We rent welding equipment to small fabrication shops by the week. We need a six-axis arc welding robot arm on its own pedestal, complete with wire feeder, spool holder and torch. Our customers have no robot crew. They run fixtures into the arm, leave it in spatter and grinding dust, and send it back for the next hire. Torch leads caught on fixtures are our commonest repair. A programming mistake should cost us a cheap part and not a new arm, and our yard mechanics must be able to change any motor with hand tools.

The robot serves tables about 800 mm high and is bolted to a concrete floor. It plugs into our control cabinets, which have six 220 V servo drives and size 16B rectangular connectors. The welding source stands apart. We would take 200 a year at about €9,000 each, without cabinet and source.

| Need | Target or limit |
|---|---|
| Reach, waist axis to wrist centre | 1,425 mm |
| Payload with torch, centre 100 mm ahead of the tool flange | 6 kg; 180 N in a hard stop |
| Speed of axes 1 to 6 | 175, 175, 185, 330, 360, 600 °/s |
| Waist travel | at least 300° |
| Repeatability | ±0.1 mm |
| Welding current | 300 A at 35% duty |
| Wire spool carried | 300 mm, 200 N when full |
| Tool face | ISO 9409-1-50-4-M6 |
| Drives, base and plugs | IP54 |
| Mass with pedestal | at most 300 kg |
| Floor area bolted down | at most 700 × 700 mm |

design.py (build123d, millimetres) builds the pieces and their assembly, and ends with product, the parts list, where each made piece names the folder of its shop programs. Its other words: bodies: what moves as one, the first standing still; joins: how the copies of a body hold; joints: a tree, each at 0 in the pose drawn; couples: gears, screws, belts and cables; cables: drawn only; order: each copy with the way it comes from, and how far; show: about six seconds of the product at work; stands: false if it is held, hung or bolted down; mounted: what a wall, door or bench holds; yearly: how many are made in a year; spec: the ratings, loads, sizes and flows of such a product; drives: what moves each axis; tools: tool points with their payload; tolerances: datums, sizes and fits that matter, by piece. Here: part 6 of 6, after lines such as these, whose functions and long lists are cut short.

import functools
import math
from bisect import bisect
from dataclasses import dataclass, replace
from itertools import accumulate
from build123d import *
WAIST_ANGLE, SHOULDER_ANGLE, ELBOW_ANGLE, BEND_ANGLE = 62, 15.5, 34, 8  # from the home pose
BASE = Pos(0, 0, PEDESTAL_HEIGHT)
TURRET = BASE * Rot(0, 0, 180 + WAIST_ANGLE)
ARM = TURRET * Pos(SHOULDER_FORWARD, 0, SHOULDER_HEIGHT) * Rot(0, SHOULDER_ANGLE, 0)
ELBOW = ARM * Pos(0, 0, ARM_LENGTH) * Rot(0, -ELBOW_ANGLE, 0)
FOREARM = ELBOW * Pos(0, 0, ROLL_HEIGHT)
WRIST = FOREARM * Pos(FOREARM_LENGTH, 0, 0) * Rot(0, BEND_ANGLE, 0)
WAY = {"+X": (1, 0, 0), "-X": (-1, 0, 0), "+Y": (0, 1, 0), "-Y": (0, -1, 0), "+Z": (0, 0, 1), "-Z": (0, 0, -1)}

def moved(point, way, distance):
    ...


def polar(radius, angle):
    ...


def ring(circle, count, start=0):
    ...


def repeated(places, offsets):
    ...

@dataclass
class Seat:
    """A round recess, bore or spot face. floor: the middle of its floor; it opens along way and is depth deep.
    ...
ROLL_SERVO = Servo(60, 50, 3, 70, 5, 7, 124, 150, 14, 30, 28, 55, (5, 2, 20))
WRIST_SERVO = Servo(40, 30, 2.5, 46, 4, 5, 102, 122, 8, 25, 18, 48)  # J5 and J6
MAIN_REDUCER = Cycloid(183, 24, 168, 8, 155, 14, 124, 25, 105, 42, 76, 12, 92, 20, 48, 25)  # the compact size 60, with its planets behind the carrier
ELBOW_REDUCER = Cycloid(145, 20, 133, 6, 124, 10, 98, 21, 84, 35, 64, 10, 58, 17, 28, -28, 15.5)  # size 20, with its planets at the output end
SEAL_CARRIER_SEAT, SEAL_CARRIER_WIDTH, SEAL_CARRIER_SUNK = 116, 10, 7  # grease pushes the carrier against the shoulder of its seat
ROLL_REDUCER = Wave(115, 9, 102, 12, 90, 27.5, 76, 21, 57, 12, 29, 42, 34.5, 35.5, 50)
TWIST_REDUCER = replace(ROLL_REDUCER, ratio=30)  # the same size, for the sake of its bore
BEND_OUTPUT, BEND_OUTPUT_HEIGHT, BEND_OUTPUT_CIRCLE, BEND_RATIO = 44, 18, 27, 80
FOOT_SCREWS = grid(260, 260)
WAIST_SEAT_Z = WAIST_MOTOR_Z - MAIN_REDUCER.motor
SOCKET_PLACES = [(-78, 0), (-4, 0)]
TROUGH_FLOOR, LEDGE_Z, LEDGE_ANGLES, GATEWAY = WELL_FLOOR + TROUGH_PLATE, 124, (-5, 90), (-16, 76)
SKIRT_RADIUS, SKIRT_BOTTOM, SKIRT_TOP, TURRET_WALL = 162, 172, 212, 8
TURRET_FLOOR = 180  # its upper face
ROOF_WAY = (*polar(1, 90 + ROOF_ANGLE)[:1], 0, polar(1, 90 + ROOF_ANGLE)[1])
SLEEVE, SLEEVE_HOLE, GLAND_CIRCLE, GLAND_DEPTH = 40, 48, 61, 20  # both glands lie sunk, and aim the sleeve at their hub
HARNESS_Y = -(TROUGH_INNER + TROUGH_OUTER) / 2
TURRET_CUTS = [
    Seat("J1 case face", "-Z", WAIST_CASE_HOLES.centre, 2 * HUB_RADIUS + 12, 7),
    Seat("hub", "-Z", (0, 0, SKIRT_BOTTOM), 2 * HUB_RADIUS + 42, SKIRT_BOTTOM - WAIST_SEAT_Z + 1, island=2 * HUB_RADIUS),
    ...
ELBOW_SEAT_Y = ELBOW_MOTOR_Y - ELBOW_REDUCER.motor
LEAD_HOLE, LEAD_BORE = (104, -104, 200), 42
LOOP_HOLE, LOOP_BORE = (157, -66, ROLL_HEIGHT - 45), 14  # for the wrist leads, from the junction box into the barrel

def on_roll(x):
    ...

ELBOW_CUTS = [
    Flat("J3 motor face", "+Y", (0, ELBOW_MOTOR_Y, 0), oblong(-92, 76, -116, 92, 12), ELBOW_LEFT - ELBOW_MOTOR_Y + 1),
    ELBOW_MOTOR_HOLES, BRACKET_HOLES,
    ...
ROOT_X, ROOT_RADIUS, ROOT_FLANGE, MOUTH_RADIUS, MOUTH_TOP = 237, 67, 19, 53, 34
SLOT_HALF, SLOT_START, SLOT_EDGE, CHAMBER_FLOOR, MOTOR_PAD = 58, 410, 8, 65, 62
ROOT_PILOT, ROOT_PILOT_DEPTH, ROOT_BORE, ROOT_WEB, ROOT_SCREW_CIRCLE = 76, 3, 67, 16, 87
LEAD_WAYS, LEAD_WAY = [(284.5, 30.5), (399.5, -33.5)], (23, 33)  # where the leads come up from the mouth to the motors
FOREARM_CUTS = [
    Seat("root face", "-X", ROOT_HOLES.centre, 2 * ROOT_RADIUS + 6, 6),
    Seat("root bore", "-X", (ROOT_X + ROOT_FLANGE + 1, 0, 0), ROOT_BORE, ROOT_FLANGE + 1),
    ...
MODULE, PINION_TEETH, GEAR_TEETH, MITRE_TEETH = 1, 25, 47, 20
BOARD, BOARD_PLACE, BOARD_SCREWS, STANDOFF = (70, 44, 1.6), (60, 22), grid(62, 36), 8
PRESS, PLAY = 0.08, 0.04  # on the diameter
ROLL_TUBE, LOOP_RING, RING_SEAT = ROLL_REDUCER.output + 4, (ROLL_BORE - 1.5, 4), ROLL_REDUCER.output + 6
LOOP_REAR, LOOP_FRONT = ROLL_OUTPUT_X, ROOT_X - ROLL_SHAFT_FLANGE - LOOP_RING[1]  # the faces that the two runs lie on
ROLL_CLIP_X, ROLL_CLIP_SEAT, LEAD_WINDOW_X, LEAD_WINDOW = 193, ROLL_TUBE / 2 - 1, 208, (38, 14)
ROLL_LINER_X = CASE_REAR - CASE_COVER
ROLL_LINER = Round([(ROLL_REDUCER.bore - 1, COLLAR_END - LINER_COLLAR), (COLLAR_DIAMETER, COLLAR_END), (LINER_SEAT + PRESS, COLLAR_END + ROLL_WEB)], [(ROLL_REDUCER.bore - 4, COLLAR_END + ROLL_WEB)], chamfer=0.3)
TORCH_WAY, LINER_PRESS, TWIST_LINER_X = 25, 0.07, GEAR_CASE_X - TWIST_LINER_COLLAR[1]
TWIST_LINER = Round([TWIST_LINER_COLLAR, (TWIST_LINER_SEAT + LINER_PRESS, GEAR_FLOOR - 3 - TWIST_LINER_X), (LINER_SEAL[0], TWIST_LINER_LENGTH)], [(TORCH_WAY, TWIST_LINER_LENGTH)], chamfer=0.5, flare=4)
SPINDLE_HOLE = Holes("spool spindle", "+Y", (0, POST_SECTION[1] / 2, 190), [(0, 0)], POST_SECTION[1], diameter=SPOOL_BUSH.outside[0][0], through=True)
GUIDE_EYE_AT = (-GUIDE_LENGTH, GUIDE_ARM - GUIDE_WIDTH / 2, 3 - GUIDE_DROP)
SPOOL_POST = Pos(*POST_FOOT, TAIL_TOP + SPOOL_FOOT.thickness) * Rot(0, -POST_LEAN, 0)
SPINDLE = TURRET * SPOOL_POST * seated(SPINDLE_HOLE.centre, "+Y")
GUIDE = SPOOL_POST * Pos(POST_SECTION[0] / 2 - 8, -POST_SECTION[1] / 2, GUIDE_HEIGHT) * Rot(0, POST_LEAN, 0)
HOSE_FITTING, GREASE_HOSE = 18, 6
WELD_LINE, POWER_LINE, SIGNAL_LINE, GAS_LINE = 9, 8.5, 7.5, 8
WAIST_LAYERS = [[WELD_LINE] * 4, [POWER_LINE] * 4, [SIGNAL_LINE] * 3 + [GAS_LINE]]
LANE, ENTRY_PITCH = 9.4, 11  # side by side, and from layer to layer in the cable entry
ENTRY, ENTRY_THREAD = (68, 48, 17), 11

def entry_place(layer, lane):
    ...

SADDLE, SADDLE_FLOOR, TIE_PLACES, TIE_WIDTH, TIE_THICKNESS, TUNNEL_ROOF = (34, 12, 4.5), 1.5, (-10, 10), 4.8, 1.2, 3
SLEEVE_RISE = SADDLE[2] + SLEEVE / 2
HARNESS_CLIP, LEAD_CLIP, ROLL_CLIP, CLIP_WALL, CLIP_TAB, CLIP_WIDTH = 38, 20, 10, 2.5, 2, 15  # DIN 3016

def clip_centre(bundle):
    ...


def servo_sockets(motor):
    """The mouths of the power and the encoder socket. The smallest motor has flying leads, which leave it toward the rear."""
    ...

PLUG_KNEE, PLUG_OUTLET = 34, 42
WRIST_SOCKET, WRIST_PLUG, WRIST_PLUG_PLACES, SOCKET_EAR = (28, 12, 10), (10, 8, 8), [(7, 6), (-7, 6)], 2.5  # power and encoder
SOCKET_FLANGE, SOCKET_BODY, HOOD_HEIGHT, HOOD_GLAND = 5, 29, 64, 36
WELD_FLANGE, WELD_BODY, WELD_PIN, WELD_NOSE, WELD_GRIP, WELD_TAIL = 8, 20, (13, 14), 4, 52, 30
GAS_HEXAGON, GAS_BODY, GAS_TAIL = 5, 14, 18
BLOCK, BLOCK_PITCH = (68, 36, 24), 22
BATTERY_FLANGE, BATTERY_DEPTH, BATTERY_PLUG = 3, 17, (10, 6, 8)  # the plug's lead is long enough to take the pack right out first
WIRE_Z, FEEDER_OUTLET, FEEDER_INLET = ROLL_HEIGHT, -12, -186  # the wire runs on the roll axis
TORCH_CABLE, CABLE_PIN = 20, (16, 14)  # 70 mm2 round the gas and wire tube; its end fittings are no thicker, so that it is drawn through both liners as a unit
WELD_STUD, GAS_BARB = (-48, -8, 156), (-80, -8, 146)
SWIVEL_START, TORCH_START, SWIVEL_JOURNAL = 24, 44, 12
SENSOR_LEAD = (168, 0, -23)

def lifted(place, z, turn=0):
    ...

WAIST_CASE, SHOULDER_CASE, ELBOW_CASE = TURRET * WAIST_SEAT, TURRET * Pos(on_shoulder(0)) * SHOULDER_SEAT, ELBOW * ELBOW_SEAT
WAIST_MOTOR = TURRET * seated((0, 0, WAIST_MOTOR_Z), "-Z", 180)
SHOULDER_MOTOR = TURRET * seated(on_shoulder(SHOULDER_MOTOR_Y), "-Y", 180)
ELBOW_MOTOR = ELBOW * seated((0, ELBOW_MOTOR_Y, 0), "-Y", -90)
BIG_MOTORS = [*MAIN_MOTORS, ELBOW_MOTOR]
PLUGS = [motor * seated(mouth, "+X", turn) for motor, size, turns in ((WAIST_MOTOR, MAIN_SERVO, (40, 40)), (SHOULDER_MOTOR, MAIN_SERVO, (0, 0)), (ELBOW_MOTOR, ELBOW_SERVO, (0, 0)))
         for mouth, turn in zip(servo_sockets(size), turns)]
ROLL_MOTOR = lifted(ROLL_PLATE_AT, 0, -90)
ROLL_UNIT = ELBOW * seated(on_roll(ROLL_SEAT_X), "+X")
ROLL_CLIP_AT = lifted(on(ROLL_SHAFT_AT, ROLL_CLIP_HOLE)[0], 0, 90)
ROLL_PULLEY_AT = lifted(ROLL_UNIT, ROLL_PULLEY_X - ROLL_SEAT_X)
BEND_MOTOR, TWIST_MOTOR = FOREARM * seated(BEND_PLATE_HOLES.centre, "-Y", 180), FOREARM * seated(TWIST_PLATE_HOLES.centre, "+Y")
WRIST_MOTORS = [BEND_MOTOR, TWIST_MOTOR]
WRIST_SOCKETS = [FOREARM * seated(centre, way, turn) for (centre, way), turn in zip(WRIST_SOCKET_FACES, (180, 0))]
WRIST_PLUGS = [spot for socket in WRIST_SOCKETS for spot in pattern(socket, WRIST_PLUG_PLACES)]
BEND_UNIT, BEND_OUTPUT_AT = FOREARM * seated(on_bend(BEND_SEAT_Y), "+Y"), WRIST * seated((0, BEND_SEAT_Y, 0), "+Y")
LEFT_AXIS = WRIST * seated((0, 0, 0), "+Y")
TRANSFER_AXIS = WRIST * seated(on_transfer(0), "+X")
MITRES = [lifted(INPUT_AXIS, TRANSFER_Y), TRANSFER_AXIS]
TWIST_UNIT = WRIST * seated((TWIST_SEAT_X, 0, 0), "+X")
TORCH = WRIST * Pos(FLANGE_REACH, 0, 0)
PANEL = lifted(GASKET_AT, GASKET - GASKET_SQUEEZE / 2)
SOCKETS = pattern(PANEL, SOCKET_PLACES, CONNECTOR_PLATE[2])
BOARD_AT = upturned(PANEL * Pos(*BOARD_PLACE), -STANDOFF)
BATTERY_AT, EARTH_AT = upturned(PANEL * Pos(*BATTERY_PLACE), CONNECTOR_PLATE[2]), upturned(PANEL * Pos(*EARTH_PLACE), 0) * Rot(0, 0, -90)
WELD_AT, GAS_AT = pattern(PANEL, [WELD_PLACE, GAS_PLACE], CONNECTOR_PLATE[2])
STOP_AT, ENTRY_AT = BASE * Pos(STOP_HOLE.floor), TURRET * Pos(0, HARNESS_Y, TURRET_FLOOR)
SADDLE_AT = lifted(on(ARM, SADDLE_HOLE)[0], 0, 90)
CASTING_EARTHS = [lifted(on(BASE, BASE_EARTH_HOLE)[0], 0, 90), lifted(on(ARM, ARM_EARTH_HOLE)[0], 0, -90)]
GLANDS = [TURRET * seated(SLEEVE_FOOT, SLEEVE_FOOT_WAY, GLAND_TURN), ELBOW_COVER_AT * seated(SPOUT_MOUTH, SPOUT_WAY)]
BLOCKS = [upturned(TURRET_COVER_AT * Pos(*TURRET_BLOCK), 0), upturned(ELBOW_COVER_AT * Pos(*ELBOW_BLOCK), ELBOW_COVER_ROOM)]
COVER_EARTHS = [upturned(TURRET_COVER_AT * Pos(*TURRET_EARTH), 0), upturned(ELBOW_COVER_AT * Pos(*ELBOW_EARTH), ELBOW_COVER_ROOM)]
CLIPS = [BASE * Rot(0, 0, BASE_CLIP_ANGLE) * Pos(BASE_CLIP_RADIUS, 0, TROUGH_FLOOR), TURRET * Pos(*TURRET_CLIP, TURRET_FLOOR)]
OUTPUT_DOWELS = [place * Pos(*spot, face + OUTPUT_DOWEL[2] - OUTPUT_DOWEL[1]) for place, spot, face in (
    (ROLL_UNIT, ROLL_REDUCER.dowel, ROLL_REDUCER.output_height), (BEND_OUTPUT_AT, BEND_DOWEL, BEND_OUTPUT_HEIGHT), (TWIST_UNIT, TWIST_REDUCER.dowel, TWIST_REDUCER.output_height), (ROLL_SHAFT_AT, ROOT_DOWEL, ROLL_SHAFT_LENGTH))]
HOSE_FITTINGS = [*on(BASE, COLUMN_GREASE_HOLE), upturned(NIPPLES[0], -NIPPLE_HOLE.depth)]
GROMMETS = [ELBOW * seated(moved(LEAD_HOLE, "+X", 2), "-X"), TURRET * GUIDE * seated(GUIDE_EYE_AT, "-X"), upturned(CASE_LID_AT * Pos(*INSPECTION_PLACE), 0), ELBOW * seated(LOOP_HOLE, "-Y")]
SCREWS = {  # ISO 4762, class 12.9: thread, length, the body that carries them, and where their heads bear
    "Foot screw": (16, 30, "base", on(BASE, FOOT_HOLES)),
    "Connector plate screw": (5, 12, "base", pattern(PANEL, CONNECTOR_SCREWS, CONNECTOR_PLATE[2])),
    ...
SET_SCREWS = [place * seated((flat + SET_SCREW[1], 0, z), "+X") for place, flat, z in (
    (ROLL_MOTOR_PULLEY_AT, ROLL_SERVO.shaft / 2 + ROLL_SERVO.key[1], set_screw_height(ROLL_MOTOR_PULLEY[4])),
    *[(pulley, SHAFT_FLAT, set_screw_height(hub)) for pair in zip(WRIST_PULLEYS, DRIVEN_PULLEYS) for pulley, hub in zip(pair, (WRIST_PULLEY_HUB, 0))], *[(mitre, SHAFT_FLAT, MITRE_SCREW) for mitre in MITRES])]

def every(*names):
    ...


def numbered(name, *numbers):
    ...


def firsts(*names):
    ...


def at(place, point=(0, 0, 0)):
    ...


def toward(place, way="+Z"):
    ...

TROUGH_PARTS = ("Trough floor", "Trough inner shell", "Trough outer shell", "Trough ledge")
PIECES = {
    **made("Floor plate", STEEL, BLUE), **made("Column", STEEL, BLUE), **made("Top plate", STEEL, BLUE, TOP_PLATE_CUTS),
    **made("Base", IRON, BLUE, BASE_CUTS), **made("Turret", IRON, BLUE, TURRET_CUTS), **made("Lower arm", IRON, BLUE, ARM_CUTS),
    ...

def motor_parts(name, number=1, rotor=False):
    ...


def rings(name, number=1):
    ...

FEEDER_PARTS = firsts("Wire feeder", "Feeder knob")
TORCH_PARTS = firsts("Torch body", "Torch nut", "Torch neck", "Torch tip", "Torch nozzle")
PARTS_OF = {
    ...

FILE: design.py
    "turret": [*firsts("Turret", "Turret side cover", "Turret top cover", "Connector block", "Spool foot", "Spool post", "Spool bush", "Spool hub", "Spool washer", "Spool nut with thread lock", "Guide arm", "Sleeve gland", "Guide grommet", "Cable entry", "Lead clip", "Earth nut"),
               *motor_parts("Main", 1), *motor_parts("Main", 2), *numbered("Motor plug", 1, 2, 3, 4), "Earth terminal-2",
               *[f"{name}-{k}" for name in ("Main reducer case", "Main reducer O-ring", "Seal carrier", "Seal carrier O-ring", "Shaft seal", "Grease plug") for k in (1, 2)]],
    "J1 rotor": firsts("Main motor rotor", "Main reducer input gear", "Sealing washer", "Draw screw"),
    "J2 rotor": ["Main motor rotor-2", "Main reducer input gear-2", "Sealing washer-2", "Draw screw-2"],
    "lower arm": [*firsts("Lower arm", "Elbow reducer carrier", "Tie saddle"), "Main reducer carrier-2", "Earth terminal-5", *numbered("Carrier O-ring", 2, 3), *numbered("Carrier dowel", 2, 3),
                  *numbered("Grease nipple", 2, 3), *numbered("Cable tie", 1, 2)],
    "elbow": [*firsts("Elbow housing", "Elbow reducer case", "Elbow reducer O-ring", "Elbow cover", "Belt case cover", "Roll motor plate", "Roll belt", "Roll reducer housing", "Roll bearing outer ring", "Feeder bracket", "Lead grommet", "Inspection plug"),
              *firsts("Rear loop ring", "Loop grommet"),
              *FEEDER_PARTS, "Sleeve gland-2", *motor_parts("Elbow"), *motor_parts("Roll"), *numbered("Motor plug", 5, 6), "Connector block-2", "Earth nut-2",
              *[f"{name}-3" for name in ("Seal carrier", "Seal carrier O-ring", "Shaft seal", "Grease plug", "Earth terminal")]],
    "J3 rotor": [*firsts("Elbow motor rotor", "Elbow reducer input gear"), "Sealing washer-3"],
    "J4 rotor": firsts("Roll motor rotor", "Roll motor pulley", "Set screw"),
    "J4 input": firsts("Roll reducer input", "Roll pulley"),
    "forearm": [*firsts("Forearm", "Roll reducer output", "Roll shaft", "Roll liner", "Front loop ring", "Roll clip", "Roll bearing inner ring", "Right leg cover", "Left leg cover", "Bend belt", "Twist belt", "Bend reducer housing", "Trunnion bearing outer ring"),
                *numbered("Wrist motor plate", 1, 2), *motor_parts("Wrist", 1), *motor_parts("Wrist", 2), *numbered("Wrist socket", 1, 2), *numbered("Wrist plug", 1, 2, 3, 4), *numbered("Output dowel", 1, 4), *numbered("Lead seal", 1, 2)],
    "J5 rotor": ["Wrist motor rotor-1", "Wrist pulley-1", "Set screw-2"],
    "J5 input": ["Bend reducer input-1", "Driven pulley-1", "Set screw-3"],
    "J6 rotor": ["Wrist motor rotor-2", "Wrist pulley-2", "Set screw-4"],
    "wrist": [*firsts("Wrist body", "Bend reducer output", "End cap", "Trunnion", "Trunnion bearing inner ring", "Front bearing outer ring", "Rear bearing outer ring", "Twist reducer housing", "Wrist cover"),
              *firsts("Rear cap", "Input seal", "Wrist O-ring", "Twist liner"), *numbered("Input bearing outer ring", 1, 2), *numbered("Port plug", 1, 2), "Output dowel-2"],
    "J6 bevel": ["Input shaft-1", "Driven pulley-2", "Mitre gear-1", *numbered("Set screw", 5, 6), *numbered("Input bearing inner ring", 1, 2)],
    "J6 transfer": [*firsts("Transfer shaft", "Front bearing inner ring", "Rear bearing inner ring", "Shim", "End washer"), "Mitre gear-2", "Set screw-7"],
    "J6 input": firsts("Twist reducer input", "Twist gear"),
    "flange": [*firsts("Tool flange", "Twist reducer output", "Liner seal", "Tool dowel", "Insulating flange", "Insulating washer", "Clamp plate", "Torch mount", "Torch cap", "Torch guard"), *TORCH_PARTS,
               *numbered("Insulating bush", 1, 2, 3, 4), "Output dowel-3", "Wrist O-ring-2"],
    "swivel": firsts("Torch swivel"),
}
BODIES = {link: copies + every(*[name for name, row in SCREWS.items() if row[2] == link]) for link, copies in PARTS_OF.items()}


def hinge(name, parent, child, place, way="+Z", limits=None, pose=0):
    joint = {"name": name, "type": "hinge", "on": parent, "moves": child, "at": at(place), "axis": toward(place, way)}
    return {**joint, "range": [limit - pose for limit in limits]} if limits else joint


JOINTS = [
    hinge("J1", "base", "turret", WAIST_CASE, "+Z", (-165, 165), WAIST_ANGLE),
    hinge("J2", "turret", "lower arm", SHOULDER_CASE, "+Z", (-75, 135), SHOULDER_ANGLE),
    hinge("J3", "lower arm", "elbow", ELBOW_CASE, "-Z", (-83, 170), ELBOW_ANGLE),
    hinge("J4", "elbow", "forearm", ROLL_UNIT, "+Z", (-180, 180)),
    hinge("J5", "forearm", "wrist", LEFT_AXIS, "+Z", (-130, 130), BEND_ANGLE),
    hinge("J6", "wrist", "flange", TWIST_UNIT, "+Z", (-360, 360)),
    hinge("swivel", "flange", "swivel", TWIST_UNIT),
    *[hinge(name, parent, name, place, way) for name, parent, place, way in (
        ("J1 rotor", "turret", WAIST_MOTOR, "-Z"), ("J2 rotor", "turret", SHOULDER_MOTOR, "-Z"), ("J3 rotor", "elbow", ELBOW_MOTOR, "+Z"),
        ("J4 input", "elbow", ROLL_PULLEY_AT, "+Z"), ("J4 rotor", "elbow", ROLL_MOTOR, "+Z"), ("J5 input", "forearm", BEND_UNIT, "+Z"), ("J5 rotor", "forearm", BEND_MOTOR, "-Z"),
        ("J6 input", "wrist", TWIST_UNIT, "+Z"), ("J6 transfer", "wrist", TRANSFER_AXIS, "+Z"), ("J6 bevel", "wrist", MITRES[0], "+Z"), ("J6 rotor", "forearm", TWIST_MOTOR, "+Z"))],
]
COUPLES = [
    {"follows": "J1 rotor", "drive": "J1", "ratio": -MAIN_REDUCER.ratio, "between": ["Main reducer input gear-1", "Main reducer carrier-1"], "unit": True},
    {"follows": "J2 rotor", "drive": "J2", "ratio": MAIN_REDUCER.ratio, "between": ["Main reducer input gear-2", "Main reducer carrier-2"], "unit": True},
    {"follows": "J3 rotor", "drive": "J3", "ratio": -ELBOW_REDUCER.ratio, "between": firsts("Elbow reducer input gear", "Elbow reducer carrier"), "unit": True},
    {"follows": "J4 input", "drive": "J4", "ratio": -ROLL_REDUCER.ratio, "between": firsts("Roll reducer input", "Roll reducer output"), "unit": True},
    {"follows": "J4 rotor", "drive": "J4 input", "between": firsts("Roll motor pulley", "Roll pulley"), "belt": "Roll belt-1"},
    {"follows": "J5 input", "drive": "J5", "ratio": -BEND_RATIO, "between": firsts("Bend reducer input", "Bend reducer output"), "unit": True},
    {"follows": "J5 rotor", "drive": "J5 input", "between": firsts("Wrist pulley", "Driven pulley"), "belt": "Bend belt-1"},
    {"follows": "J6 input", "drive": "J6", "ratio": -TWIST_REDUCER.ratio, "between": firsts("Twist reducer input", "Twist reducer output"), "unit": True},
    {"follows": "J6 transfer", "drive": "J6 input", "ratio": -GEAR_TEETH / PINION_TEETH, "between": firsts("Transfer shaft", "Twist gear")},
    {"follows": "J6 bevel", "drive": "J6 transfer", "ratio": -1, "between": numbered("Mitre gear", 1, 2)},
    # Bending J5 alone also turns the J6 motor, degree for degree; a couple has one driver, so only the drive's "with" says it
    {"follows": "J6 rotor", "drive": "J6 bevel", "between": ["Wrist pulley-2", "Driven pulley-2"], "belt": "Twist belt-1"},
]
DRIVES = [{"joint": joint, "by": [f"{motor} motor stator-{k}", f"{motor} motor rotor-{k}"], "rated": rated, "peak": peak, "speed": speed, "brake": True, **more} for joint, motor, k, rated, peak, speed, more in (
    ("J1", "Main", 1, 550, 1500, 175, {}), ("J2", "Main", 2, 550, 1500, 175, {}), ("J3", "Elbow", 1, 167, 412, 185, {}),
    ("J4", "Roll", 1, 39, 98, 330, {}), ("J5", "Wrist", 1, 17, 43, 360, {}), ("J6", "Wrist", 2, 9, 27, 600, {"with": "J5"}))]
JOINS = [
    ["Column-1", "Floor plate-1", "weld"], ["Top plate-1", "Column-1", "weld"], ["Spool post-1", "Spool foot-1", "weld"], ["Guide arm-1", "Spool post-1", "weld"], ["Spool bush-1", "Spool post-1", "weld"],
    *[[f"Trough {shell} shell-1", f"Trough {plate}-1", "weld"] for shell in ("inner", "outer") for plate in ("floor", "ledge")],
    ["Waist felt-1", "Base-1", "glue"],
    *[[f"Seal carrier-{k}", housing, "press"] for k, housing in ((1, "Turret-1"), (2, "Turret-1"), (3, "Elbow housing-1"))],
    *[[f"Shaft seal-{k}", f"Seal carrier-{k}", "press"] for k in (1, 2, 3)],
    *[[*firsts(piece, holder), "press"] for piece, holder in (
        ("Lead grommet", "Elbow housing"), ("Guide grommet", "Guide arm"), ("Inspection plug", "Belt case cover"), ("Stop pin", "Base"), ("Stop buffer", "Stop pin"),
        ("Roll liner", "Roll shaft"), ("Twist liner", "Wrist body"), ("Tool dowel", "Tool flange"), ("End cap", "Wrist body"), ("Rear cap", "Wrist body"), ("Liner seal", "Tool flange"), ("Input seal", "Trunnion"),
        ("Loop grommet", "Elbow housing"), ("Rear loop ring", "Roll reducer housing"), ("Front loop ring", "Roll shaft"), ("Roll bearing inner ring", "Roll shaft"), ("Trunnion bearing inner ring", "Trunnion"),
        ("Front bearing inner ring", "Transfer shaft"), ("Front bearing outer ring", "Wrist body"), ("Rear bearing outer ring", "Wrist body"))],
    *[[f"{name}-{k + 1}", holder, "press"] for name, holders in (
        ("Input bearing inner ring", ["Input shaft-1"] * 2), ("Lead seal", ["Forearm-1"] * 2), ("Foot dowel", ["Top plate-1"] * 2), ("Carrier dowel", [*numbered("Main reducer carrier", 1, 2), "Elbow reducer carrier-1"]),
        ("Output dowel", firsts("Roll reducer output", "Bend reducer output", "Twist reducer output", "Roll shaft"))) for k, holder in enumerate(holders)],
    *[[f"Cable tie-{k}", "Tie saddle-1", "tie"] for k in (1, 2)],
]


def put(copies, place=None, way="+Z", travel=40):
    step = {"put": [copies] if isinstance(copies, str) else list(copies)}
    return {**step, "from": toward(place, way), "travel": travel} if place is not None else step


def drive_in(name, *numbers):
    _, length, _, places = SCREWS[name]
    return put(numbered(name, *numbers) if numbers else every(name), places[numbers[0] - 1 if numbers else 0], "+Z", length + 2)


def threaded_in(copies, place, *moves):
    """Several straight moves, each a way of place and a length."""
    return {"put": copies, "path": [[length * part for part in toward(place, way)] for way, length in moves]}


def group(name, *steps):
    return {"group": name, "steps": list(steps)}


def set_screw(number):
    return put(f"Set screw-{number}", SET_SCREWS[number - 1], "+Z", 10)


def sealed(k):
    return [group(f"seal {k}", put(f"Seal carrier-{k}"), put(f"Shaft seal-{k}", BIG_MOTORS[k - 1], "-Z", 12), put(f"Seal carrier O-ring-{k}", BIG_MOTORS[k - 1], "-Z", 6)),
            put(f"@seal {k}", BIG_MOTORS[k - 1], "+Z", 80), drive_in("Grease plug", k)]


def reducer(name, k, case, dowel):
    parts = [f"{name} reducer case-{k}", f"{name} reducer carrier-{k}"]
    return [group(f"{name} reducer {k}", put(parts), put(f"{name} reducer O-ring-{k}", case, "+Z", 15), put(f"Carrier dowel-{dowel}", case, "-Z", 15)), put(f"@{name} reducer {k}", case, "-Z", 60)]


def output_dowel(k):
    return put(f"Output dowel-{k}", OUTPUT_DOWELS[k - 1], "+Z", 8)


def earthed(k, screw):
    """The lug on the base's (1) or the lower arm's (2) casting."""
    return [threaded_in([f"Earth terminal-{k + 3}"], CASTING_EARTHS[k - 1], ("+Z", 15), ("-X", 15), ("+Z", 60)), drive_in(screw)]


def geared_motor(name, number, k):
    return group(f"J{k} motor", put(motor_parts(name, number, True)), put(f"{name} reducer input gear-{number}", BIG_MOTORS[k - 1], "+Z", 55),
                 put(f"Sealing washer-{k}", BIG_MOTORS[k - 1], "+Z", 5), drive_in("Draw screw" if name == "Main" else "Elbow draw screw", number))


def plugged(k):
    return put(numbered("Motor plug", 2 * k - 1, 2 * k), PLUGS[2 * k - 1], "+Z", 15)


def wired_cover(link, k):
    """The cover of the turret's (1) or the elbow's (2) junction box, with its connector block and its earth lug."""
    cover, earth = ("Turret side cover-1", "Elbow cover-1")[k - 1], COVER_EARTHS[k - 1]
    return [group(f"{link} cover", put(cover), put(f"Connector block-{k}", BLOCKS[k - 1], "+Z", 10), drive_in(f"{link} block screw"),
                  drive_in(f"{link} earth screw"), put(f"Earth terminal-{k + 1}", earth, "+Z", 8), put(f"Earth nut-{k}", earth, "+Z", 8)),
            put(f"@{link} cover", earth, "-Z", 30)]


def wrist_motor(k):
    motor, joint = WRIST_MOTORS[k - 1], f"J{k + 4}"
    return [group(f"{joint} motor", put(motor_parts("Wrist", k, True)), put(f"Wrist motor plate-{k}", motor, "+Z", 30), drive_in(f"{joint} motor screw"), put(f"Wrist pulley-{k}", motor, "+Z", 20), set_screw(2 * k)),
            put(f"@{joint} motor", motor, "+Z", 140), drive_in(f"{joint} plate screw with thread lock"),
            put([f"Wrist socket-{k}", *numbered("Wrist plug", 2 * k - 1, 2 * k)], WRIST_SOCKETS[k - 1], "+Z", 22), drive_in("Wrist socket screw", 2 * k - 1, 2 * k)]


FOREARM_ORDER = group(
    "forearm", put("Forearm-1"), *[threaded_in([f"Lead seal-{k + 1}"], FOREARM, ("-Z", 30), ("+X", SLOT_START + SLOT_HALF - x), ("-Z", 100)) for k, (x, _) in enumerate(LEAD_WAYS)],
    group("wrist body", put("Wrist body-1"), put("Twist liner-1", WRIST, "-X", 145), put(numbered("Port plug", 1, 2), WRIST, "-X", 8)), put("@wrist body", WRIST, "+X", 110),
    group("bend reducer", put(firsts("Bend reducer housing", "Bend reducer input", "Bend reducer output")), output_dowel(2), put("Driven pulley-1", BEND_UNIT, "-Z", 25), set_screw(3)),
    put("@bend reducer", BEND_UNIT, "-Z", 45), drive_in("J5 flange screw"), drive_in("J5 output screw"), put("End cap-1", LEFT_AXIS, "+Z", 70),
    group("transfer shaft", put("Transfer shaft-1"), put(rings("Front"), TRANSFER_AXIS, "-Z", 65), put("Mitre gear-2", TRANSFER_AXIS, "-Z", 55), set_screw(7)),
    put("@transfer shaft", TRANSFER_AXIS, "+Z", 110), put("Shim-1", TRANSFER_AXIS, "-Z", 20), put(rings("Rear"), TRANSFER_AXIS, "-Z", 20), put("End washer-1", TRANSFER_AXIS, "-Z", 15), threaded_in(every("Transfer shaft screw"), WRIST, ("-X", 30), ("+Z", 100)),
    put("Rear cap-1", TRANSFER_AXIS, "-Z", 8),
    group("trunnion", put("Trunnion-1"), put(rings("Trunnion"), LEFT_AXIS, "-Z", 25), put("Input seal-1", LEFT_AXIS, "-Z", 20), put("Wrist O-ring-1", LEFT_AXIS, "-Z", 8),
          group("input shaft", put("Input shaft-1"), put("Mitre gear-1", LEFT_AXIS, "-Z", 20), set_screw(6), put(rings("Input", 1), LEFT_AXIS, "+Z", 35)),
          put("@input shaft", LEFT_AXIS, "-Z", 40), put(rings("Input", 2), LEFT_AXIS, "+Z", 22), put("Driven pulley-2", LEFT_AXIS, "+Z", 20), set_screw(5)),
    put("@trunnion", LEFT_AXIS, "+Z", 50), drive_in("Trunnion screw"),
    group("twist reducer", put(firsts("Twist reducer housing", "Twist reducer input", "Twist reducer output")), output_dowel(3), put("Twist gear-1", TWIST_UNIT, "-Z", 10), drive_in("J6 gear screw")),
    put("@twist reducer", TWIST_UNIT, "+Z", 75), drive_in("J6 flange screw"), put("Wrist cover-1", TWIST_UNIT, "+Z", 30), drive_in("Wrist cover screw"),
    group("tool flange", put("Tool flange-1"), put("Liner seal-1", TWIST_UNIT, "-Z", 10), put("Wrist O-ring-2", TWIST_UNIT, "-Z", 6)), put("@tool flange", TWIST_UNIT, "+Z", 12), drive_in("J6 output screw"), put("Tool dowel-1", TWIST_UNIT, "+Z", 15),
    *wrist_motor(1), *wrist_motor(2), {"put": firsts("Bend belt", "Twist belt"), "in_place": "wound"},  # endless: hooked round the motor's pulley, slid on to the driven one, and drawn tight by the motor
    put("Right leg cover-1", FOREARM, "-Y", 10), drive_in("Right cover screw"), put("Left leg cover-1", FOREARM, "+Y", 10), drive_in("Left cover screw"))
ELBOW_ORDER = group(
    "elbow", put("Elbow housing-1"), *sealed(3), *reducer("Elbow", 1, ELBOW_CASE, 3), drive_in("J3 case screw"),
    geared_motor("Elbow", 1, 3), put("@J3 motor", ELBOW_MOTOR, "-Z", 90), drive_in("J3 motor screw"), plugged(3),
    put(firsts("Roll reducer housing", "Roll reducer input", "Roll reducer output"), ROLL_UNIT, "+Z", 145), drive_in("J4 flange screw"), put("Roll pulley-1", ROLL_UNIT, "-Z", 30), drive_in("J4 pulley screw"),
    {"put": ["Roll belt-1"], "in_place": "wound"},  # endless: slid over the roll pulley, and drawn tight by the motor
    put("Belt case cover-1", ROLL_UNIT, "-Z", 10), drive_in("Belt case screw"),
    group("J4 motor", put(motor_parts("Roll", 1, True)), put("Roll motor plate-1", ROLL_MOTOR, "+Z", 35), drive_in("J4 motor screw"), put("Roll motor pulley-1", ROLL_MOTOR, "+Z", 30), set_screw(1)),
    put("@J4 motor", ROLL_MOTOR, "-Z", 35), drive_in("J4 plate screw with thread lock"),
    put("Inspection plug-1", GROMMETS[2], "+Z", 10), output_dowel(1), put("Rear loop ring-1", ROLL_UNIT, "+Z", 100),
    group("roll shaft", put("Roll shaft-1"), put(rings("Roll"), ROLL_UNIT, "-Z", 90), put("Front loop ring-1", ROLL_UNIT, "-Z", 80), put("Roll liner-1", ROLL_UNIT, "-Z", 15), output_dowel(4),
          put("Roll clip-1", ROLL_CLIP_AT, "+Z", 20), drive_in("Roll clip screw")),
    put("@roll shaft", ROLL_UNIT, "+Z", 180), drive_in("J4 output screw"), put("Loop grommet-1", GROMMETS[3], "+Z", 15),
    *wired_cover("Elbow", 2), drive_in("Elbow cover screw"), put("Sleeve gland-2", GLANDS[1], "+Z", 22), drive_in("Elbow gland screw"))
ORDER = [
    # The anchors are set in the concrete first, and draw the plate down on it; only their ends above the floor are drawn
    put("Floor plate-1"), put("Column-1", BASE), put("Top plate-1", BASE), put(numbered("Anchor stud", 1, 2, 3, 4), BASE, "+Z", 25),
    put(numbered("Anchor washer", 1, 2, 3, 4), BASE), put(numbered("Anchor nut", 1, 2, 3, 4), BASE), put(numbered("Foot dowel", 1, 2), BASE, "+Z", 16),
    group("waist", put("Turret-1"), threaded_in(["Cable entry-1"], TURRET, ("+Z", 30), ("-X", 25), ("-Y", 100)), drive_in("Cable entry screw"), put("Lead clip-1", TURRET), drive_in("Lead clip screw"),
          put("Sleeve gland-1", GLANDS[0], "+Z", 40), drive_in("Turret gland screw"), *sealed(1), *reducer("Main", 1, WAIST_CASE, 1), drive_in("J1 case screw"),
          group("base", put("Base-1"), group("trough", put("Trough floor-1"), *[put(part, BASE) for part in firsts(*TROUGH_PARTS[1:])]), put("@trough", BASE, "+Z", 165), drive_in("Trough screw"),
                threaded_in(["Harness clip-1"], BASE, ("+Z", 2), ((2, -3, 0), 100), ("+Z", 10), ("+X", 180)), drive_in("Harness clip screw"),
                threaded_in(["Hose fitting-1"], BASE, ("+X", 210)), threaded_in(["Hose fitting-2"], BASE, ("+Y", 15), ("-Z", 50), ("+X", 140)), put("Grease nipple-1", BASE, "-Y", 10),
                put("Carrier O-ring-1", BASE, "+Z", 10), put("Waist felt-1", BASE, "+Z", 10), put("Stop pin-1", BASE), put("Stop buffer-1", BASE, "+Z", 20), *earthed(1, "Base earth screw")),
          put("@base", BASE, "-Z", 140), drive_in("J1 carrier screw")),
    put("@waist", BASE), *[threaded_in([screw], BASE, ("+Z", 40), ((x, y, 0), 150)) for screw, (x, y) in zip(every("Foot screw"), FOOT_SCREWS)],
    geared_motor("Main", 1, 1), threaded_in(["@J1 motor"], TURRET, ("+Z", 68), ("-X", 15), ("+Z", 330)), threaded_in(every("J1 motor screw"), TURRET, ("+Z", 180), ("-X", 10), ("+Z", 220)), plugged(1),
    *sealed(2), *reducer("Main", 2, SHOULDER_CASE, 2), drive_in("J2 case screw"), geared_motor("Main", 2, 2), put("@J2 motor", SHOULDER_MOTOR, "-Z", 105), drive_in("J2 motor screw"), plugged(2),
    group("lower arm", put("Lower arm-1"), put(numbered("Carrier O-ring", 2, 3), ARM, "+Y", 10), put(numbered("Grease nipple", 2, 3), ARM, "-Y", 90), put("Tie saddle-1", ARM, "+Y", 60), drive_in("Saddle screw"), *earthed(2, "Arm earth screw"),
          {"put": numbered("Cable tie", 1, 2), "in_place": "tied"}), put("@lower arm", ARM, "-Y", 20), drive_in("J2 carrier screw"),
    ELBOW_ORDER, put("@elbow", ARM, "+Y", 20), drive_in("J3 carrier screw"),
    FOREARM_ORDER, put("@forearm", ROLL_UNIT, "+Z", 10), threaded_in(every("Roll shaft screw"), FOREARM, ("+X", 220), ("-Z", 100)),
    *wired_cover("Turret", 1), drive_in("Turret side cover screw"),
    put("Turret top cover-1", TURRET, ROOF_WAY, 10), drive_in("Turret top cover screw"),

    # The hoods and the welding plug are put on last of all; as parts of bought connectors they go in with their sockets
    group("panel", put("Connector plate-1"), *[put(firsts(f"{name} socket", f"{name} plug"), PANEL, "+Z", 35) for name in ("Trunk", "Signal", "Welding")], drive_in("Socket screw"),
          put("Gas coupling-1", PANEL, "+Z", 20), put(firsts("Welding socket nut", "Gas coupling nut"), PANEL, "-Z", 30),
          put(numbered("Standoff", 1, 2, 3, 4), PANEL, "-Z", 8), put("Battery board-1", PANEL, "-Z", 8), drive_in("Board screw"), put("Earth terminal-1", PANEL, "-Z", 8), drive_in("Earth screw")),
    put("Panel gasket-1", PANEL, "+Z", 5), put("@panel", PANEL, "+Z", 30), drive_in("Connector plate screw"), put(firsts("Encoder battery", "Battery plug"), PANEL, "+Z", 28), drive_in("Battery screw"),
    group("feeder", put("Feeder bracket-1"), put("Wire feeder-1", ELBOW, "+Z", 10), put("Feeder knob-1", ELBOW, "+Z", 10), drive_in("Feeder screw")), put("@feeder", ELBOW, "-X", 200), drive_in("Feeder bracket screw with thread lock"),
    group("spool holder", put("Spool foot-1"), put("Spool post-1", TURRET, "+Z", 10), put("Spool bush-1", SPINDLE, "+Z", 30), put("Guide arm-1", TURRET, "-Y", 10),
          put("Spool hub-1", SPINDLE, "+Z", 45), put("Spool washer-1", SPINDLE, "-Z", 15), put("Spool nut with thread lock-1", SPINDLE, "-Z", 15)), put("@spool holder", TURRET, "+Z", 15), drive_in("Spool foot screw with thread lock"),
    *[put(grommet, place, "+Z", 15) for grommet, place in zip(firsts("Lead grommet", "Guide grommet"), GROMMETS)],
    put("Insulating flange-1", TORCH, "+X", 15), put("Torch mount-1", TORCH, "+X", 15), put("Insulating washer-1", TORCH, "-Z", 70),
    put(numbered("Insulating bush", 1, 2, 3, 4), TORCH, "+X", 12), put("Clamp plate-1", TORCH, "-Z", 70),
    *[threaded_in(numbered("Torch mount screw", *pair), TORCH, ("+X", 32), (way, 40)) for pair, way in (((1, 4), "+Y"), ((2, 3), "-Y"))], put([*TORCH_PARTS, "Torch swivel-1"], TORCH, "-Z", 70), put("Torch cap-1", TORCH, "-Z", 25), put("Torch guard-1", TORCH, "-Z", 25), drive_in("Torch cap screw"),
]


def way_on(body, place, *points):
    """Points of a cable's way, each (x, y, z) or (x, y, z, heading)."""
    return [[body, at(place, point[:3]), *[toward(place, heading) for heading in point[3:]]] for point in points]


def cable(diameter, *ways, finish="black rubber"):
    return {"d": diameter, "finish": finish, "through": [point for way in ways for point in way]}


def into_plug(body, number):
    return way_on(body, PLUGS[number - 1], (PLUG_OUTLET, 0, PLUG_KNEE, "-X"))


def from_block(body, number, socket):
    return way_on(body, BLOCKS[number - 1], (BLOCK_PITCH * socket, 0, BLOCK[2], "+Z"))


def into_block(body, number, socket):
    return way_on(body, BLOCKS[number - 1], (BLOCK_PITCH * socket, 0, BLOCK[2], "-Z"))


def beside_block(body, number, point, heading):
    """A lead that lies along the cover and enters the block from the side."""
    return way_on(body, BLOCKS[number - 1], (*point, BLOCK[2] - 7, heading))


def trunk(socket, diameter, apart):
    y = SOCKET_PLACES[socket][0]
    return cable(diameter, way_on("base", SOCKETS[socket], (0, 0, SOCKET_BODY + HOOD_HEIGHT + HOOD_GLAND, "+Z")),
                 way_on("base", Location(), (490, y + 35, 480), (555 - apart, y + 170, 190), *[(x - apart, y - apart, diameter / 2) for x, y in ((540, 380), (400, 530), (40, 590), (-300, 470))]))


def supply(k, diameter, mouth):
    """The welding source's own lead (0) or gas hose (1)."""
    return cable(diameter, way_on("base", Location(), *[(x - 14 * k, y - 14 * k, diameter / 2) for x, y in ((-300, 420), (40, 535), (360, 480))], (485, 290 - 15 * k, 120), (410, 150, 440 + 40 * k)),
                 way_on("base", mouth, (0, 0, 0, "-Z")))


def abreast(way, up, aside, above):
    """The way of a line that lies so far to the left of, and above, the middle of its bundle."""
    middle, line = [Vector(point) for _, point, *_ in way], []
    for (body, point, *heading), before, after in zip(way, middle[:1] + middle, middle[1:] + middle[-1:]):
        along = Vector(heading[0]) if heading else (after - before).normalized()
        left = Vector(up).cross(along).normalized()
        line.append([body, list(Vector(point) + left * aside + along.cross(left) * above), *heading])
    return line


def in_box(terminal, *points):
    return way_on("base", terminal, (0, 0, 0, "-Z")) + way_on("base", BASE, *points)


def coil(centre, first, last, start, end, radius=33):
    """A level bend from one angle to another, which goes from the height start to the height end."""
    steps, turn = abs(last - first) // 45, math.radians(last - first)
    return [(*repeated([centre], [polar(radius, angle)])[0], start + (end - start) * k / steps, (*polar(radius * turn, angle + 90), end - start))
            for k in range(steps + 1) for angle in [first + (last - first) * k / steps]]


# Behind the connector plate every line has a service loop, so that the plate can be drawn 150 mm out with all its leads on
QUAD, RIGHT_LOOP = [(LANE / 2, -LANE / 2), (-LANE / 2, -LANE / 2), (LANE / 2, LANE / 2), (-LANE / 2, LANE / 2)], (173, -52)
SERVICE_LOOPS = [
    in_box(lifted(WELD_AT, -WELD_TAIL), *coil((218, 79), 135, 180, 46, 41), *coil(RIGHT_LOOP, 0, -180, 32, 32), (122, 22, 32)),
    in_box(SOCKETS[0] * Pos(0, -12, -14), *coil((234, -45), 225, 180, 61, 63), *coil((182, 56), 0, 450, 91, 61), (112, 78, 44)),
    in_box(SOCKETS[1] * Pos(10, 27, -14), *coil((234, -27), 135, 180, 100, 99), *coil(RIGHT_LOOP, 0, -180, 95, 66), (122, 22, 54))]
IN_CLIP = [[polar(14.3, angle) for angle in (210, 330, 250, 290)], [polar(5.1, 210), polar(5.1, 330), polar(14.3, 170), polar(14.3, 10)], [polar(14.3, 130), polar(5.1, 90), polar(14.3, 90), polar(14.3, 50)]]
IN_LANE = [(0, 3, 1, 2), (1, 2, 0, 3), (0, 1, 2, 3)]
BIGHT, UPTURN = 250, 3 * WELD_LINE  # where the waist loop turns back, which rolls at half the turret's angle; the least radius of the lines' last, fixed bend


def waist_line(layer, k, *onward, start=None):
    """From the connector plate through the base's clip, along the trough's floor, back under its roof and up through the turret's cable entry."""
    lane, diameter = IN_LANE[layer][k], WAIST_LAYERS[layer][k]
    (x, y), (u, v), under = entry_place(layer, lane), IN_CLIP[layer][k], sum(max(lines) for lines in WAIST_LAYERS[:layer]) + diameter / 2
    radius, low, high, bend = -HARNESS_Y - y, TROUGH_FLOOR + under, SKIRT_BOTTOM - under, UPTURN + ENTRY_PITCH * layer
    rolling = [(BIGHT + math.degrees(reach / radius), (low + high) / 2 + rise, polar(1, turn + 90)) for turn in (-90, -45, 0, 45, 90) for reach, rise in [polar((high - low) / 2, turn)]]
    upturn = [(270 + math.degrees(math.asin((x + bend + reach) / radius)), TURRET_FLOOR + rise, polar(1, turn - 90)) for turn in (270, 225) for reach, rise in [polar(bend, turn)]]
    loop = abreast(SERVICE_LOOPS[layer], WAY["+Z"], *QUAD[k])

    def on_lane(points):
        return [(*polar(radius, angle), z, (*polar(level, angle + 90), up)) for angle, z, (level, up) in points]

    return cable(diameter, start + loop[3:] if start else loop, way_on("base", CLIPS[0] * Pos(clip_centre(HARNESS_CLIP)), (u, 0, v, "+Y")),
                 way_on("base", BASE, *on_lane([*[(angle, low, (1, 0)) for angle in (105, 150, 200)], *rolling])), way_on("turret", TURRET, *on_lane([(upturn[0][0] + 40, high, (-1, 0)), *upturn])),
                 way_on("turret", ENTRY_AT, (x, y, 0, "+Z"), (x, y, ENTRY[2], "+Z")), *onward)


# The arm's lines slide loose in a soft sleeve of flame-retardant fabric, which they fill by 45% and which has no least radius of its own. It is gripped at both glands
# and in the middle of the arm, with 490 mm free below the saddle and 450 above it. The lines bend to R 100 or more, and to R 67 at the very ends of J2 and J3.
SLEEVE_WAY = [*way_on("turret", GLANDS[0], (0, 0, -GLAND_DEPTH, "+Z"), (0, 0, 0, "+Z")),
              *way_on("lower arm", ARM, (-39, -154, -111), (-12, -160, -57), (12, -153, -1), (19, -142, 59), (9, -139, 119), (-17, -140, 175), (-41, -142, 231)),
              *way_on("lower arm", SADDLE_AT, *[(x, 0, SLEEVE_RISE, "-X") for x in (SADDLE[0] / 2, -SADDLE[0] / 2)]),
              *way_on("lower arm", ARM, (-56, -142, 382), (-57, -141, 439), (-49, -140, 494), (-30, -145, 547), (-5, -156, 597)),
              *way_on("elbow", ELBOW, (35, -170, 13), (82, -176, 44)), *way_on("elbow", GLANDS[1], (0, 0, 0, "-Z"), (0, 0, -GLAND_DEPTH, "-Z"))]


def in_sleeve(angle, radius=13.2):
    return abreast(SLEEVE_WAY, toward(TURRET, "+Y"), *polar(radius, angle))


def up_the_arm(angle, radius=13.2):
    """Through the sleeve, and on through the spout into the elbow's junction box."""
    return in_sleeve(angle, radius) + abreast(way_on("elbow", ELBOW, (161, -160, 123, (3, 1, 5))), toward(TURRET, "+Y"), *polar(0.9 * radius, angle))


def out_of_elbow(y, z):
    return way_on("elbow", ELBOW * Pos(LEAD_HOLE), (16, y, z, "-X"), (-4, y, z, "-X"))


def welding_line(k):
    y, z = QUAD[k]
    return waist_line(0, k, up_the_arm(22.5 + 45 * k), way_on("elbow", ELBOW, (160 + y, -122 - z, 172)), out_of_elbow(y - 5, z + 4),
                      way_on("elbow", ELBOW, (20, y - 92, z + 192), (z - 36, y - 52, z + 166), (WELD_STUD[0] + z, WELD_STUD[1], WELD_STUD[2] - y, "+Y")))


def motor_lead(diameter, plug, in_clip, *way):
    return cable(diameter, from_block("turret", 1, -1), way_on("turret", CLIPS[1] * Pos(clip_centre(LEAD_CLIP)), (in_clip[0], 0, in_clip[1], "+Y")), way_on("turret", TURRET, *way), into_plug("turret", plug))


def earth_wire(body, lug, *way):
    return cable(3.5, *way, way_on(body, lug, (18, 0, 2.6, "-X")), finish="#9bb52a plastic")


def elbow_lead(diameter, offset, *way):
    return cable(diameter, from_block("elbow", 2, 1), out_of_elbow(*offset), *way)


WRIST_LEAD, ROLL_BIGHT = 4, 400  # the U round the roll shaft has 8 diameters of radius, and rolls at half the forearm's angle


def round_roll(x, radius, angle, sense, along=0):
    return x, *polar(radius, angle), (along, *polar(sense, angle + 90))


def wrist_lead(motor, k):
    """Into the barrel, round the roll shaft and back, through its clip and window, up beside the motor and out of its lead window to the socket."""
    lane, (rise, aside), (u, v) = 2 * motor + k, LEAD_WAYS[motor], ring(5.8, 4, 45)[2 * motor + k]
    side, radius, rear, front = math.copysign(1, aside), ROLL_TUBE / 2 + 3 + WRIST_LEAD * lane, LOOP_REAR + 2.2, LOOP_FRONT - 2.2
    rolling = [round_roll((rear + front) / 2 + x, radius, ROLL_BIGHT + math.degrees(reach / radius), *polar(1, turn + 90)) for turn in (-90, -45, 0, 45, 90) for reach, x in [polar((front - rear) / 2, turn)]]
    inside = [(222 + v, *polar(27 + u, 125)), (246, *polar(28 + u, 66 + 2 * v)), (270, 27 + 4 * k, 13)] if side > 0 else [(232, *polar(28 + u, 132 + 2 * v)), (262, *polar(29, 136 + 3 * u)), (rise - 24, aside - u, 12)]
    return cable(WRIST_LEAD, from_block("elbow", 2, 0), way_on("elbow", ELBOW * Pos(LOOP_HOLE), (u, -6, v, "+Y"), (u, 26, v, "+Y")),
                 way_on("elbow", FOREARM, *[round_roll(rear, radius, angle, 1) for angle in (300, 350)], *rolling),
                 way_on("forearm", FOREARM, round_roll(front, radius, 340, -1)), way_on("forearm", ROLL_CLIP_AT * Pos(clip_centre(ROLL_CLIP)), (u, 0, v, "+Y")),
                 way_on("forearm", FOREARM, round_roll(LEAD_WINDOW_X + u, 47 + v, 220, -1), (LEAD_WINDOW_X + u, *polar(37 + v, 180)), *inside, *[(rise, aside + side * (4.5 * k - 2.25), MOUTH_TOP + z, "+Z") for z in (-4, 6)]),
                 way_on("forearm", WRIST_SOCKETS[motor], (15 + 2 * k, 38 - 5 * k, -17, "+Z"), (26 + 3 * k, 15, 7.5, "-Y"), (WRIST_SOCKET[0] / 2, 2 - 4 * k, 7.5, "-X")))


def flying_lead(motor, k):
    return cable(WRIST_LEAD, way_on("forearm", WRIST_MOTORS[motor], (*servo_sockets(WRIST_SERVO)[k], "-Z")), way_on("forearm", WRIST_PLUGS[2 * motor + k], (0, WRIST_PLUG[1], 7, "-Y")))


# The torch cable's bow in the fork is 75 mm of slack: it bends to R 100 at 90 degrees of J5, and to R 60 at the ends. A spatter sleeve covers it there.
TORCH_BOW = way_on("forearm", FOREARM, (291, -28, -20), (358, -17, -35), (411, 20, -13), (459, 41, 33), (524, 31, 53), (583, 7, 28))

BATTERY_LEAD = [*way_on("base", BATTERY_AT, (0, 0, BATTERY_DEPTH + BATTERY_PLUG[2], "+Z")), *way_on("base", BASE, (212, 46, 46), (218, 22, 32), (234, 36, 25), (234, 80, 25), (222, 98, 36), (212, 96, 68)),
                *way_on("base", BOARD_AT, (21.25, 14, BOARD[2] + 7, "-Z"))]

# Supply rails from the control cabinet, behind its 16 A breaker, through the two trunk connectors on the base:
#   220 V three-phase from six servo drives, each with its own overcurrent trip: J1 and J2 8.5 A (25 A peak) on the power trunk's 40 A poles; J3 5.5 A (16 A),
#     J4 2.8 A (8.5 A), J5 and J6 1.6 A (4.8 A) on its 16 A poles. Each motor's power lead carries U, V, W, earth and its brake pair.
#   24 V 5 A from the brake relays: six spring-applied brakes with a common return, 0.9 A each on J1 to J3 and 0.3 A on J4 to J6, on the power trunk.
#   24 V 4 A from the welder interface: feeder motor and gas valve, on the power trunk.
#   5 V 1 A from the drives' feedback inputs: six absolute encoders and the feeder's, on the signal trunk; 3.6 V from the battery board keeps their turn counts.
#   24 V 10 mA from the safety relay: the torch's shock sensor, on the signal trunk and inside the torch cable. It lies in the stop chain with the cabinet's and
#     the pendant's stop buttons, which open both mains contactors of the drives and drop the brakes.
# Base, lower arm, connector plate and both junction covers have an earth lug; the pedestal is earthed through the base's bare foot.
# Inside, the trunks become screened robot lines with thin-walled cores. Four for power: J1 and J2, each 4 x 1.5 and 2 x 0.5 mm2; J3 and J4, 4 x 1, 4 x 0.5 and 4 x 0.25;
#   J5, J6 and feeder, 10 x 0.5 and 6 x 0.25. Three for signals: 12 x 0.14 mm2 for J1 and J2, and twice 16 x 0.14 that go on up the arm.
# From the welding source, through the socket and the coupling on the base and up the arm to the feeder: welding current (290 A at 60% duty, 350 A at 35%), in four
#   lines of 18 mm2 where it is enclosed, and shielding gas. The torch cable takes both, with the wire, to the contact tip and the nozzle; the current returns through the work.
CABLES = [
    trunk(0, 24, 0), trunk(1, 22, 22), supply(0, 12, lifted(WELD_AT, WELD_FLANGE + WELD_GRIP)), supply(1, GAS_LINE, lifted(GAS_AT, GAS_TAIL)),
    *[welding_line(k) for k in range(4)],
    *[waist_line(1, k, way_on("turret", BLOCKS[0], (10 * k - 5, 0, BLOCK[2], "-Z"))) for k in (0, 1)],
    *[waist_line(1, k, up_the_arm(112.5 + 45 * k), beside_block("elbow", 2, (BLOCK_PITCH * (k - 2), 15), "-Y")) for k in (2, 3)],
    waist_line(2, 0, into_block("turret", 1, 1)),
    *[waist_line(2, k, up_the_arm(247.5 + 45 * k), beside_block("elbow", 2, (10 * k - 2, 15), "-Y")) for k in (1, 2)],
    waist_line(2, 3, up_the_arm(0, 0), way_on("elbow", ELBOW, (166, -132, 186)), out_of_elbow(-3, -9), way_on("elbow", ELBOW, (20, -98, 176), (-62, -54, 146), (*GAS_BARB, "+Y")),
               start=in_box(lifted(GAS_AT, -GAS_TAIL), *coil((230, 79), 135, 180, 102, 109), (196, 10, 112))),
    cable(SLEEVE, SLEEVE_WAY, finish="black fabric"),
    cable(GREASE_HOSE, way_on("base", HOSE_FITTINGS[0], (0, 0, HOSE_FITTING, "+Z")), way_on("base", BASE, (104, -4, 56), (130, -22, 88), (140, -48, 118)), way_on("base", HOSE_FITTINGS[1], (0, 0, HOSE_FITTING, "-Z")), finish="white plastic"),
    earth_wire("base", EARTH_AT, way_on("base", SOCKETS[0], (-4, 24, -14, "-Z")), way_on("base", PANEL, (-99, 27, -35), (-119, 15, -15))),
    earth_wire("base", CASTING_EARTHS[0], way_on("base", SOCKETS[0], (-10, -32, -14, "-Z")), way_on("base", BASE, (206, -100, 28), (184, -122, 36), (200, -128, 58), (230, -128, 76), (226, -126, 112), (194, -120, 118))),
    earth_wire("turret", COVER_EARTHS[0], beside_block("turret", 1, (-32, 0), "-X")),
    earth_wire("lower arm", CASTING_EARTHS[1], beside_block("turret", 1, (32, -10), "+X"), in_sleeve(0, 6.3)[:11], way_on("lower arm", ARM, (-76, -150, 380), (-64, -164, 398), (-45, -164, 382))),
    earth_wire("elbow", COVER_EARTHS[1], beside_block("elbow", 2, (-BLOCK_PITCH, 15), "+Y"), way_on("elbow", ELBOW, (150, -150, 166), (166, -158, 162), (166, -172, 164))),
    *[cable(1.5, abreast(BATTERY_LEAD, WAY["+Z"], aside, 0), finish=f"{colour} plastic") for aside, colour in ((-1.25, "red"), (1.25, "black"))],
    cable(4, way_on("base", BOARD_AT, (-20, 0, BOARD[2] + 9, "+Z"), (-40, 4, 29)), way_on("base", SOCKETS[1], (10, 10, -14, "+Z"))),
    motor_lead(9, 1, (-4, 3), (-110, 67, 210), (-112, 86, 259)), motor_lead(6, 2, (-3, -5), (-102, 62, 198), (-100, 104, 270)),
    motor_lead(9, 3, (5, 2), (-86, 66, 218), (-84, 130, 278), (-56, 211, 268), (14, 202, 306)), motor_lead(6, 4, (4, -5), (-96, 60, 226), (-100, 124, 266), (-80, 221, 225), (5, 231, 290)),
    elbow_lead(8, (7, -11), way_on("elbow", ELBOW, (50, -76, 162), (50, 0, 112), (84, 75, 44), (100, 118, -60)), into_plug("elbow", 5)),
    elbow_lead(6, (13, -5), way_on("elbow", ELBOW, (40, -78, 174), (48, 0, 122), (80, 100, 64), (108, 160, -50)), into_plug("elbow", 6)),
    *[elbow_lead(5, (8 + 6 * k, 2), way_on("elbow", ELBOW, (35, -66, 182), (22 - 10 * k, 10, 146), (-14 - 22 * k, 80, 140)), way_on("elbow", ROLL_MOTOR, (*mouth, "-X"))) for k, mouth in enumerate(servo_sockets(ROLL_SERVO))],
    elbow_lead(7, (9, 10), way_on("elbow", ELBOW, (52, -76, 238), (30, -20, 284), (4, 18, 250), (-30, 18, 218, "-X"))),
    *[lead(motor, k) for lead in (wrist_lead, flying_lead) for motor in (0, 1) for k in (0, 1)],
    cable(TORCH_CABLE, way_on("elbow", FOREARM, (FEEDER_OUTLET, 0, 0, "+X"), (ROLL_LINER_X, 0, 0, "+X")), way_on("forearm", FOREARM, (ROLL_LINER_X + ROLL_LINER.length, 0, 0, "+X"), (228, -9, -3)), TORCH_BOW,
          way_on("wrist", WRIST, (TWIST_LINER_X + TWIST_LINER.flare, 0, 0, "+X")), way_on("swivel", TORCH, (0, 0, 0, "+X"), (SWIVEL_START, 0, 0, "+X"))),
    cable(TORCH_CABLE + 5, TORCH_BOW),
    *[cable(2.5, way_on("flange", TORCH, (SENSOR_LEAD[0], y, SENSOR_LEAD[2], "-Z"), (SENSOR_LEAD[0] - 4.4, y, -33.6, (-1, 0, -1)), (SENSOR_LEAD[0] - 15, y, -38, "-X"),
                        (TORCH_START + 21, y / 2, -38, "-X"), (TORCH_START + 10.4, y / 2, -33.6, (-1, 0, 1)), (TORCH_START + 6, y / 2, -23, "+Z"), (TORCH_START + 6, y / 2, -14.5, "+Z"))) for y in (-4, 4)],
    cable(8, way_on("turret", TURRET * GUIDE, (*moved(GUIDE_EYE_AT, "+X", 20), "-X"), (*moved(GUIDE_EYE_AT, "-X", 30), "-X")),
          way_on("turret", TURRET, (-565, 180, 350), (-650, 120, 310), (-640, -135, 185), (-500, -260, 230), (-300, -255, 430), (-115, -50, 945)),
          way_on("elbow", ELBOW, (-320, -10, 138), (*on_roll(FEEDER_INLET), "+X"))),
]


def middle(cut):
    return list(moved(cut.floor, cut.way, cut.depth / 2))


def link_tolerances(cuts, face, *bores):
    """A link is measured from the face that it seats on and from the bores of its two joints; all its fits are H7."""
    fits = {cut.name: cut for cut in cuts if isinstance(cut, Seat) and cut.fit}
    return {"datums": [list(face), *[middle(fits[name]) for name in bores]], "features": [{"at": middle(cut), "d": cut.diameter, "size": "H7"} for cut in fits.values()]}


TOLERANCES = {
    "Turret": link_tolerances(TURRET_CUTS, (MAIN_REDUCER.circle / 2, 0, WAIST_SEAT_Z), "J1 case bore", "J2 case bore"),
    "Elbow housing": link_tolerances(ELBOW_CUTS, (ELBOW_REDUCER.circle / 2, ELBOW_SEAT_Y, 0), "J3 case bore", "J4 body bore"),
    "Forearm": link_tolerances(FOREARM_CUTS, (ROOT_X, 0, ROOT_SCREW_CIRCLE / 2), "root pilot", "J5 body bore"),
    "Seal carrier": {"features": [{"at": [(SEAL_CARRIER_SEAT + PRESS) / 2, 0, SEAL_CARRIER_WIDTH / 2], "size": "h7"}]},
}

product = {
    "name": "Six-axis arc welding robot arm on a pedestal",
    "yearly": 200,
    "pieces": PIECES,
    "bodies": BODIES,
    "joins": JOINS,
    "joints": JOINTS,
    "couples": COUPLES,
    "drives": DRIVES,
    "tools": [{"on": "Tool flange-1", "at": at(TORCH), "payload_kg": 6}],
    "tolerances": TOLERANCES,
    "cables": CABLES,
    "order": ORDER,
    "show": [
        {"move": {"J1": -40, "J2": 22, "J3": -52, "J4": 0, "J5": 40, "J6": 0, "swivel": 0}, "seconds": 1.4},
        {"move": {"J1": -40, "J2": 30, "J3": -55, "J4": 25, "J5": 35, "J6": -70, "swivel": 45}, "seconds": 0.8},
        {"move": {"J1": -5, "J2": 30, "J3": -55, "J4": -25, "J5": 35, "J6": 70, "swivel": -45}, "seconds": 2, "steady": True},
        {"move": {"J1": 30, "J2": 5, "J3": -15, "J4": -90, "J5": -95, "J6": 200, "swivel": -110}, "seconds": 1.2},
        {"move": {"J1": 0, "J2": 0, "J3": 0, "J4": 0, "J5": 0, "J6": 0, "swivel": 0}, "seconds": 1.2},
    ],
    "stands": False,
    "mounted": ["Floor plate-1", *numbered("Anchor stud", 1, 2, 3, 4)],
    "spec": {"grams": 268000,  # an estimate: arm 160 kg, pedestal 100 kg, feeder, torch and spool holder 8 kg
             "loads": [{"on": "Tool flange-1", "newtons": 180, "way": [0, 0, -1]},  # the payload at 3 g
                       {"on": "Spool post-1", "newtons": 200, "way": [0, 0, -1], "at": at(TURRET * SPOOL_POST, moved(SPINDLE_HOLE.centre, "+Y", 65))}],  # a full spool
             "volts": 220,
             "ip": 54},  # of the base, the motors, the plugs and the reducers; the other covers only keep out spatter and fingers
}
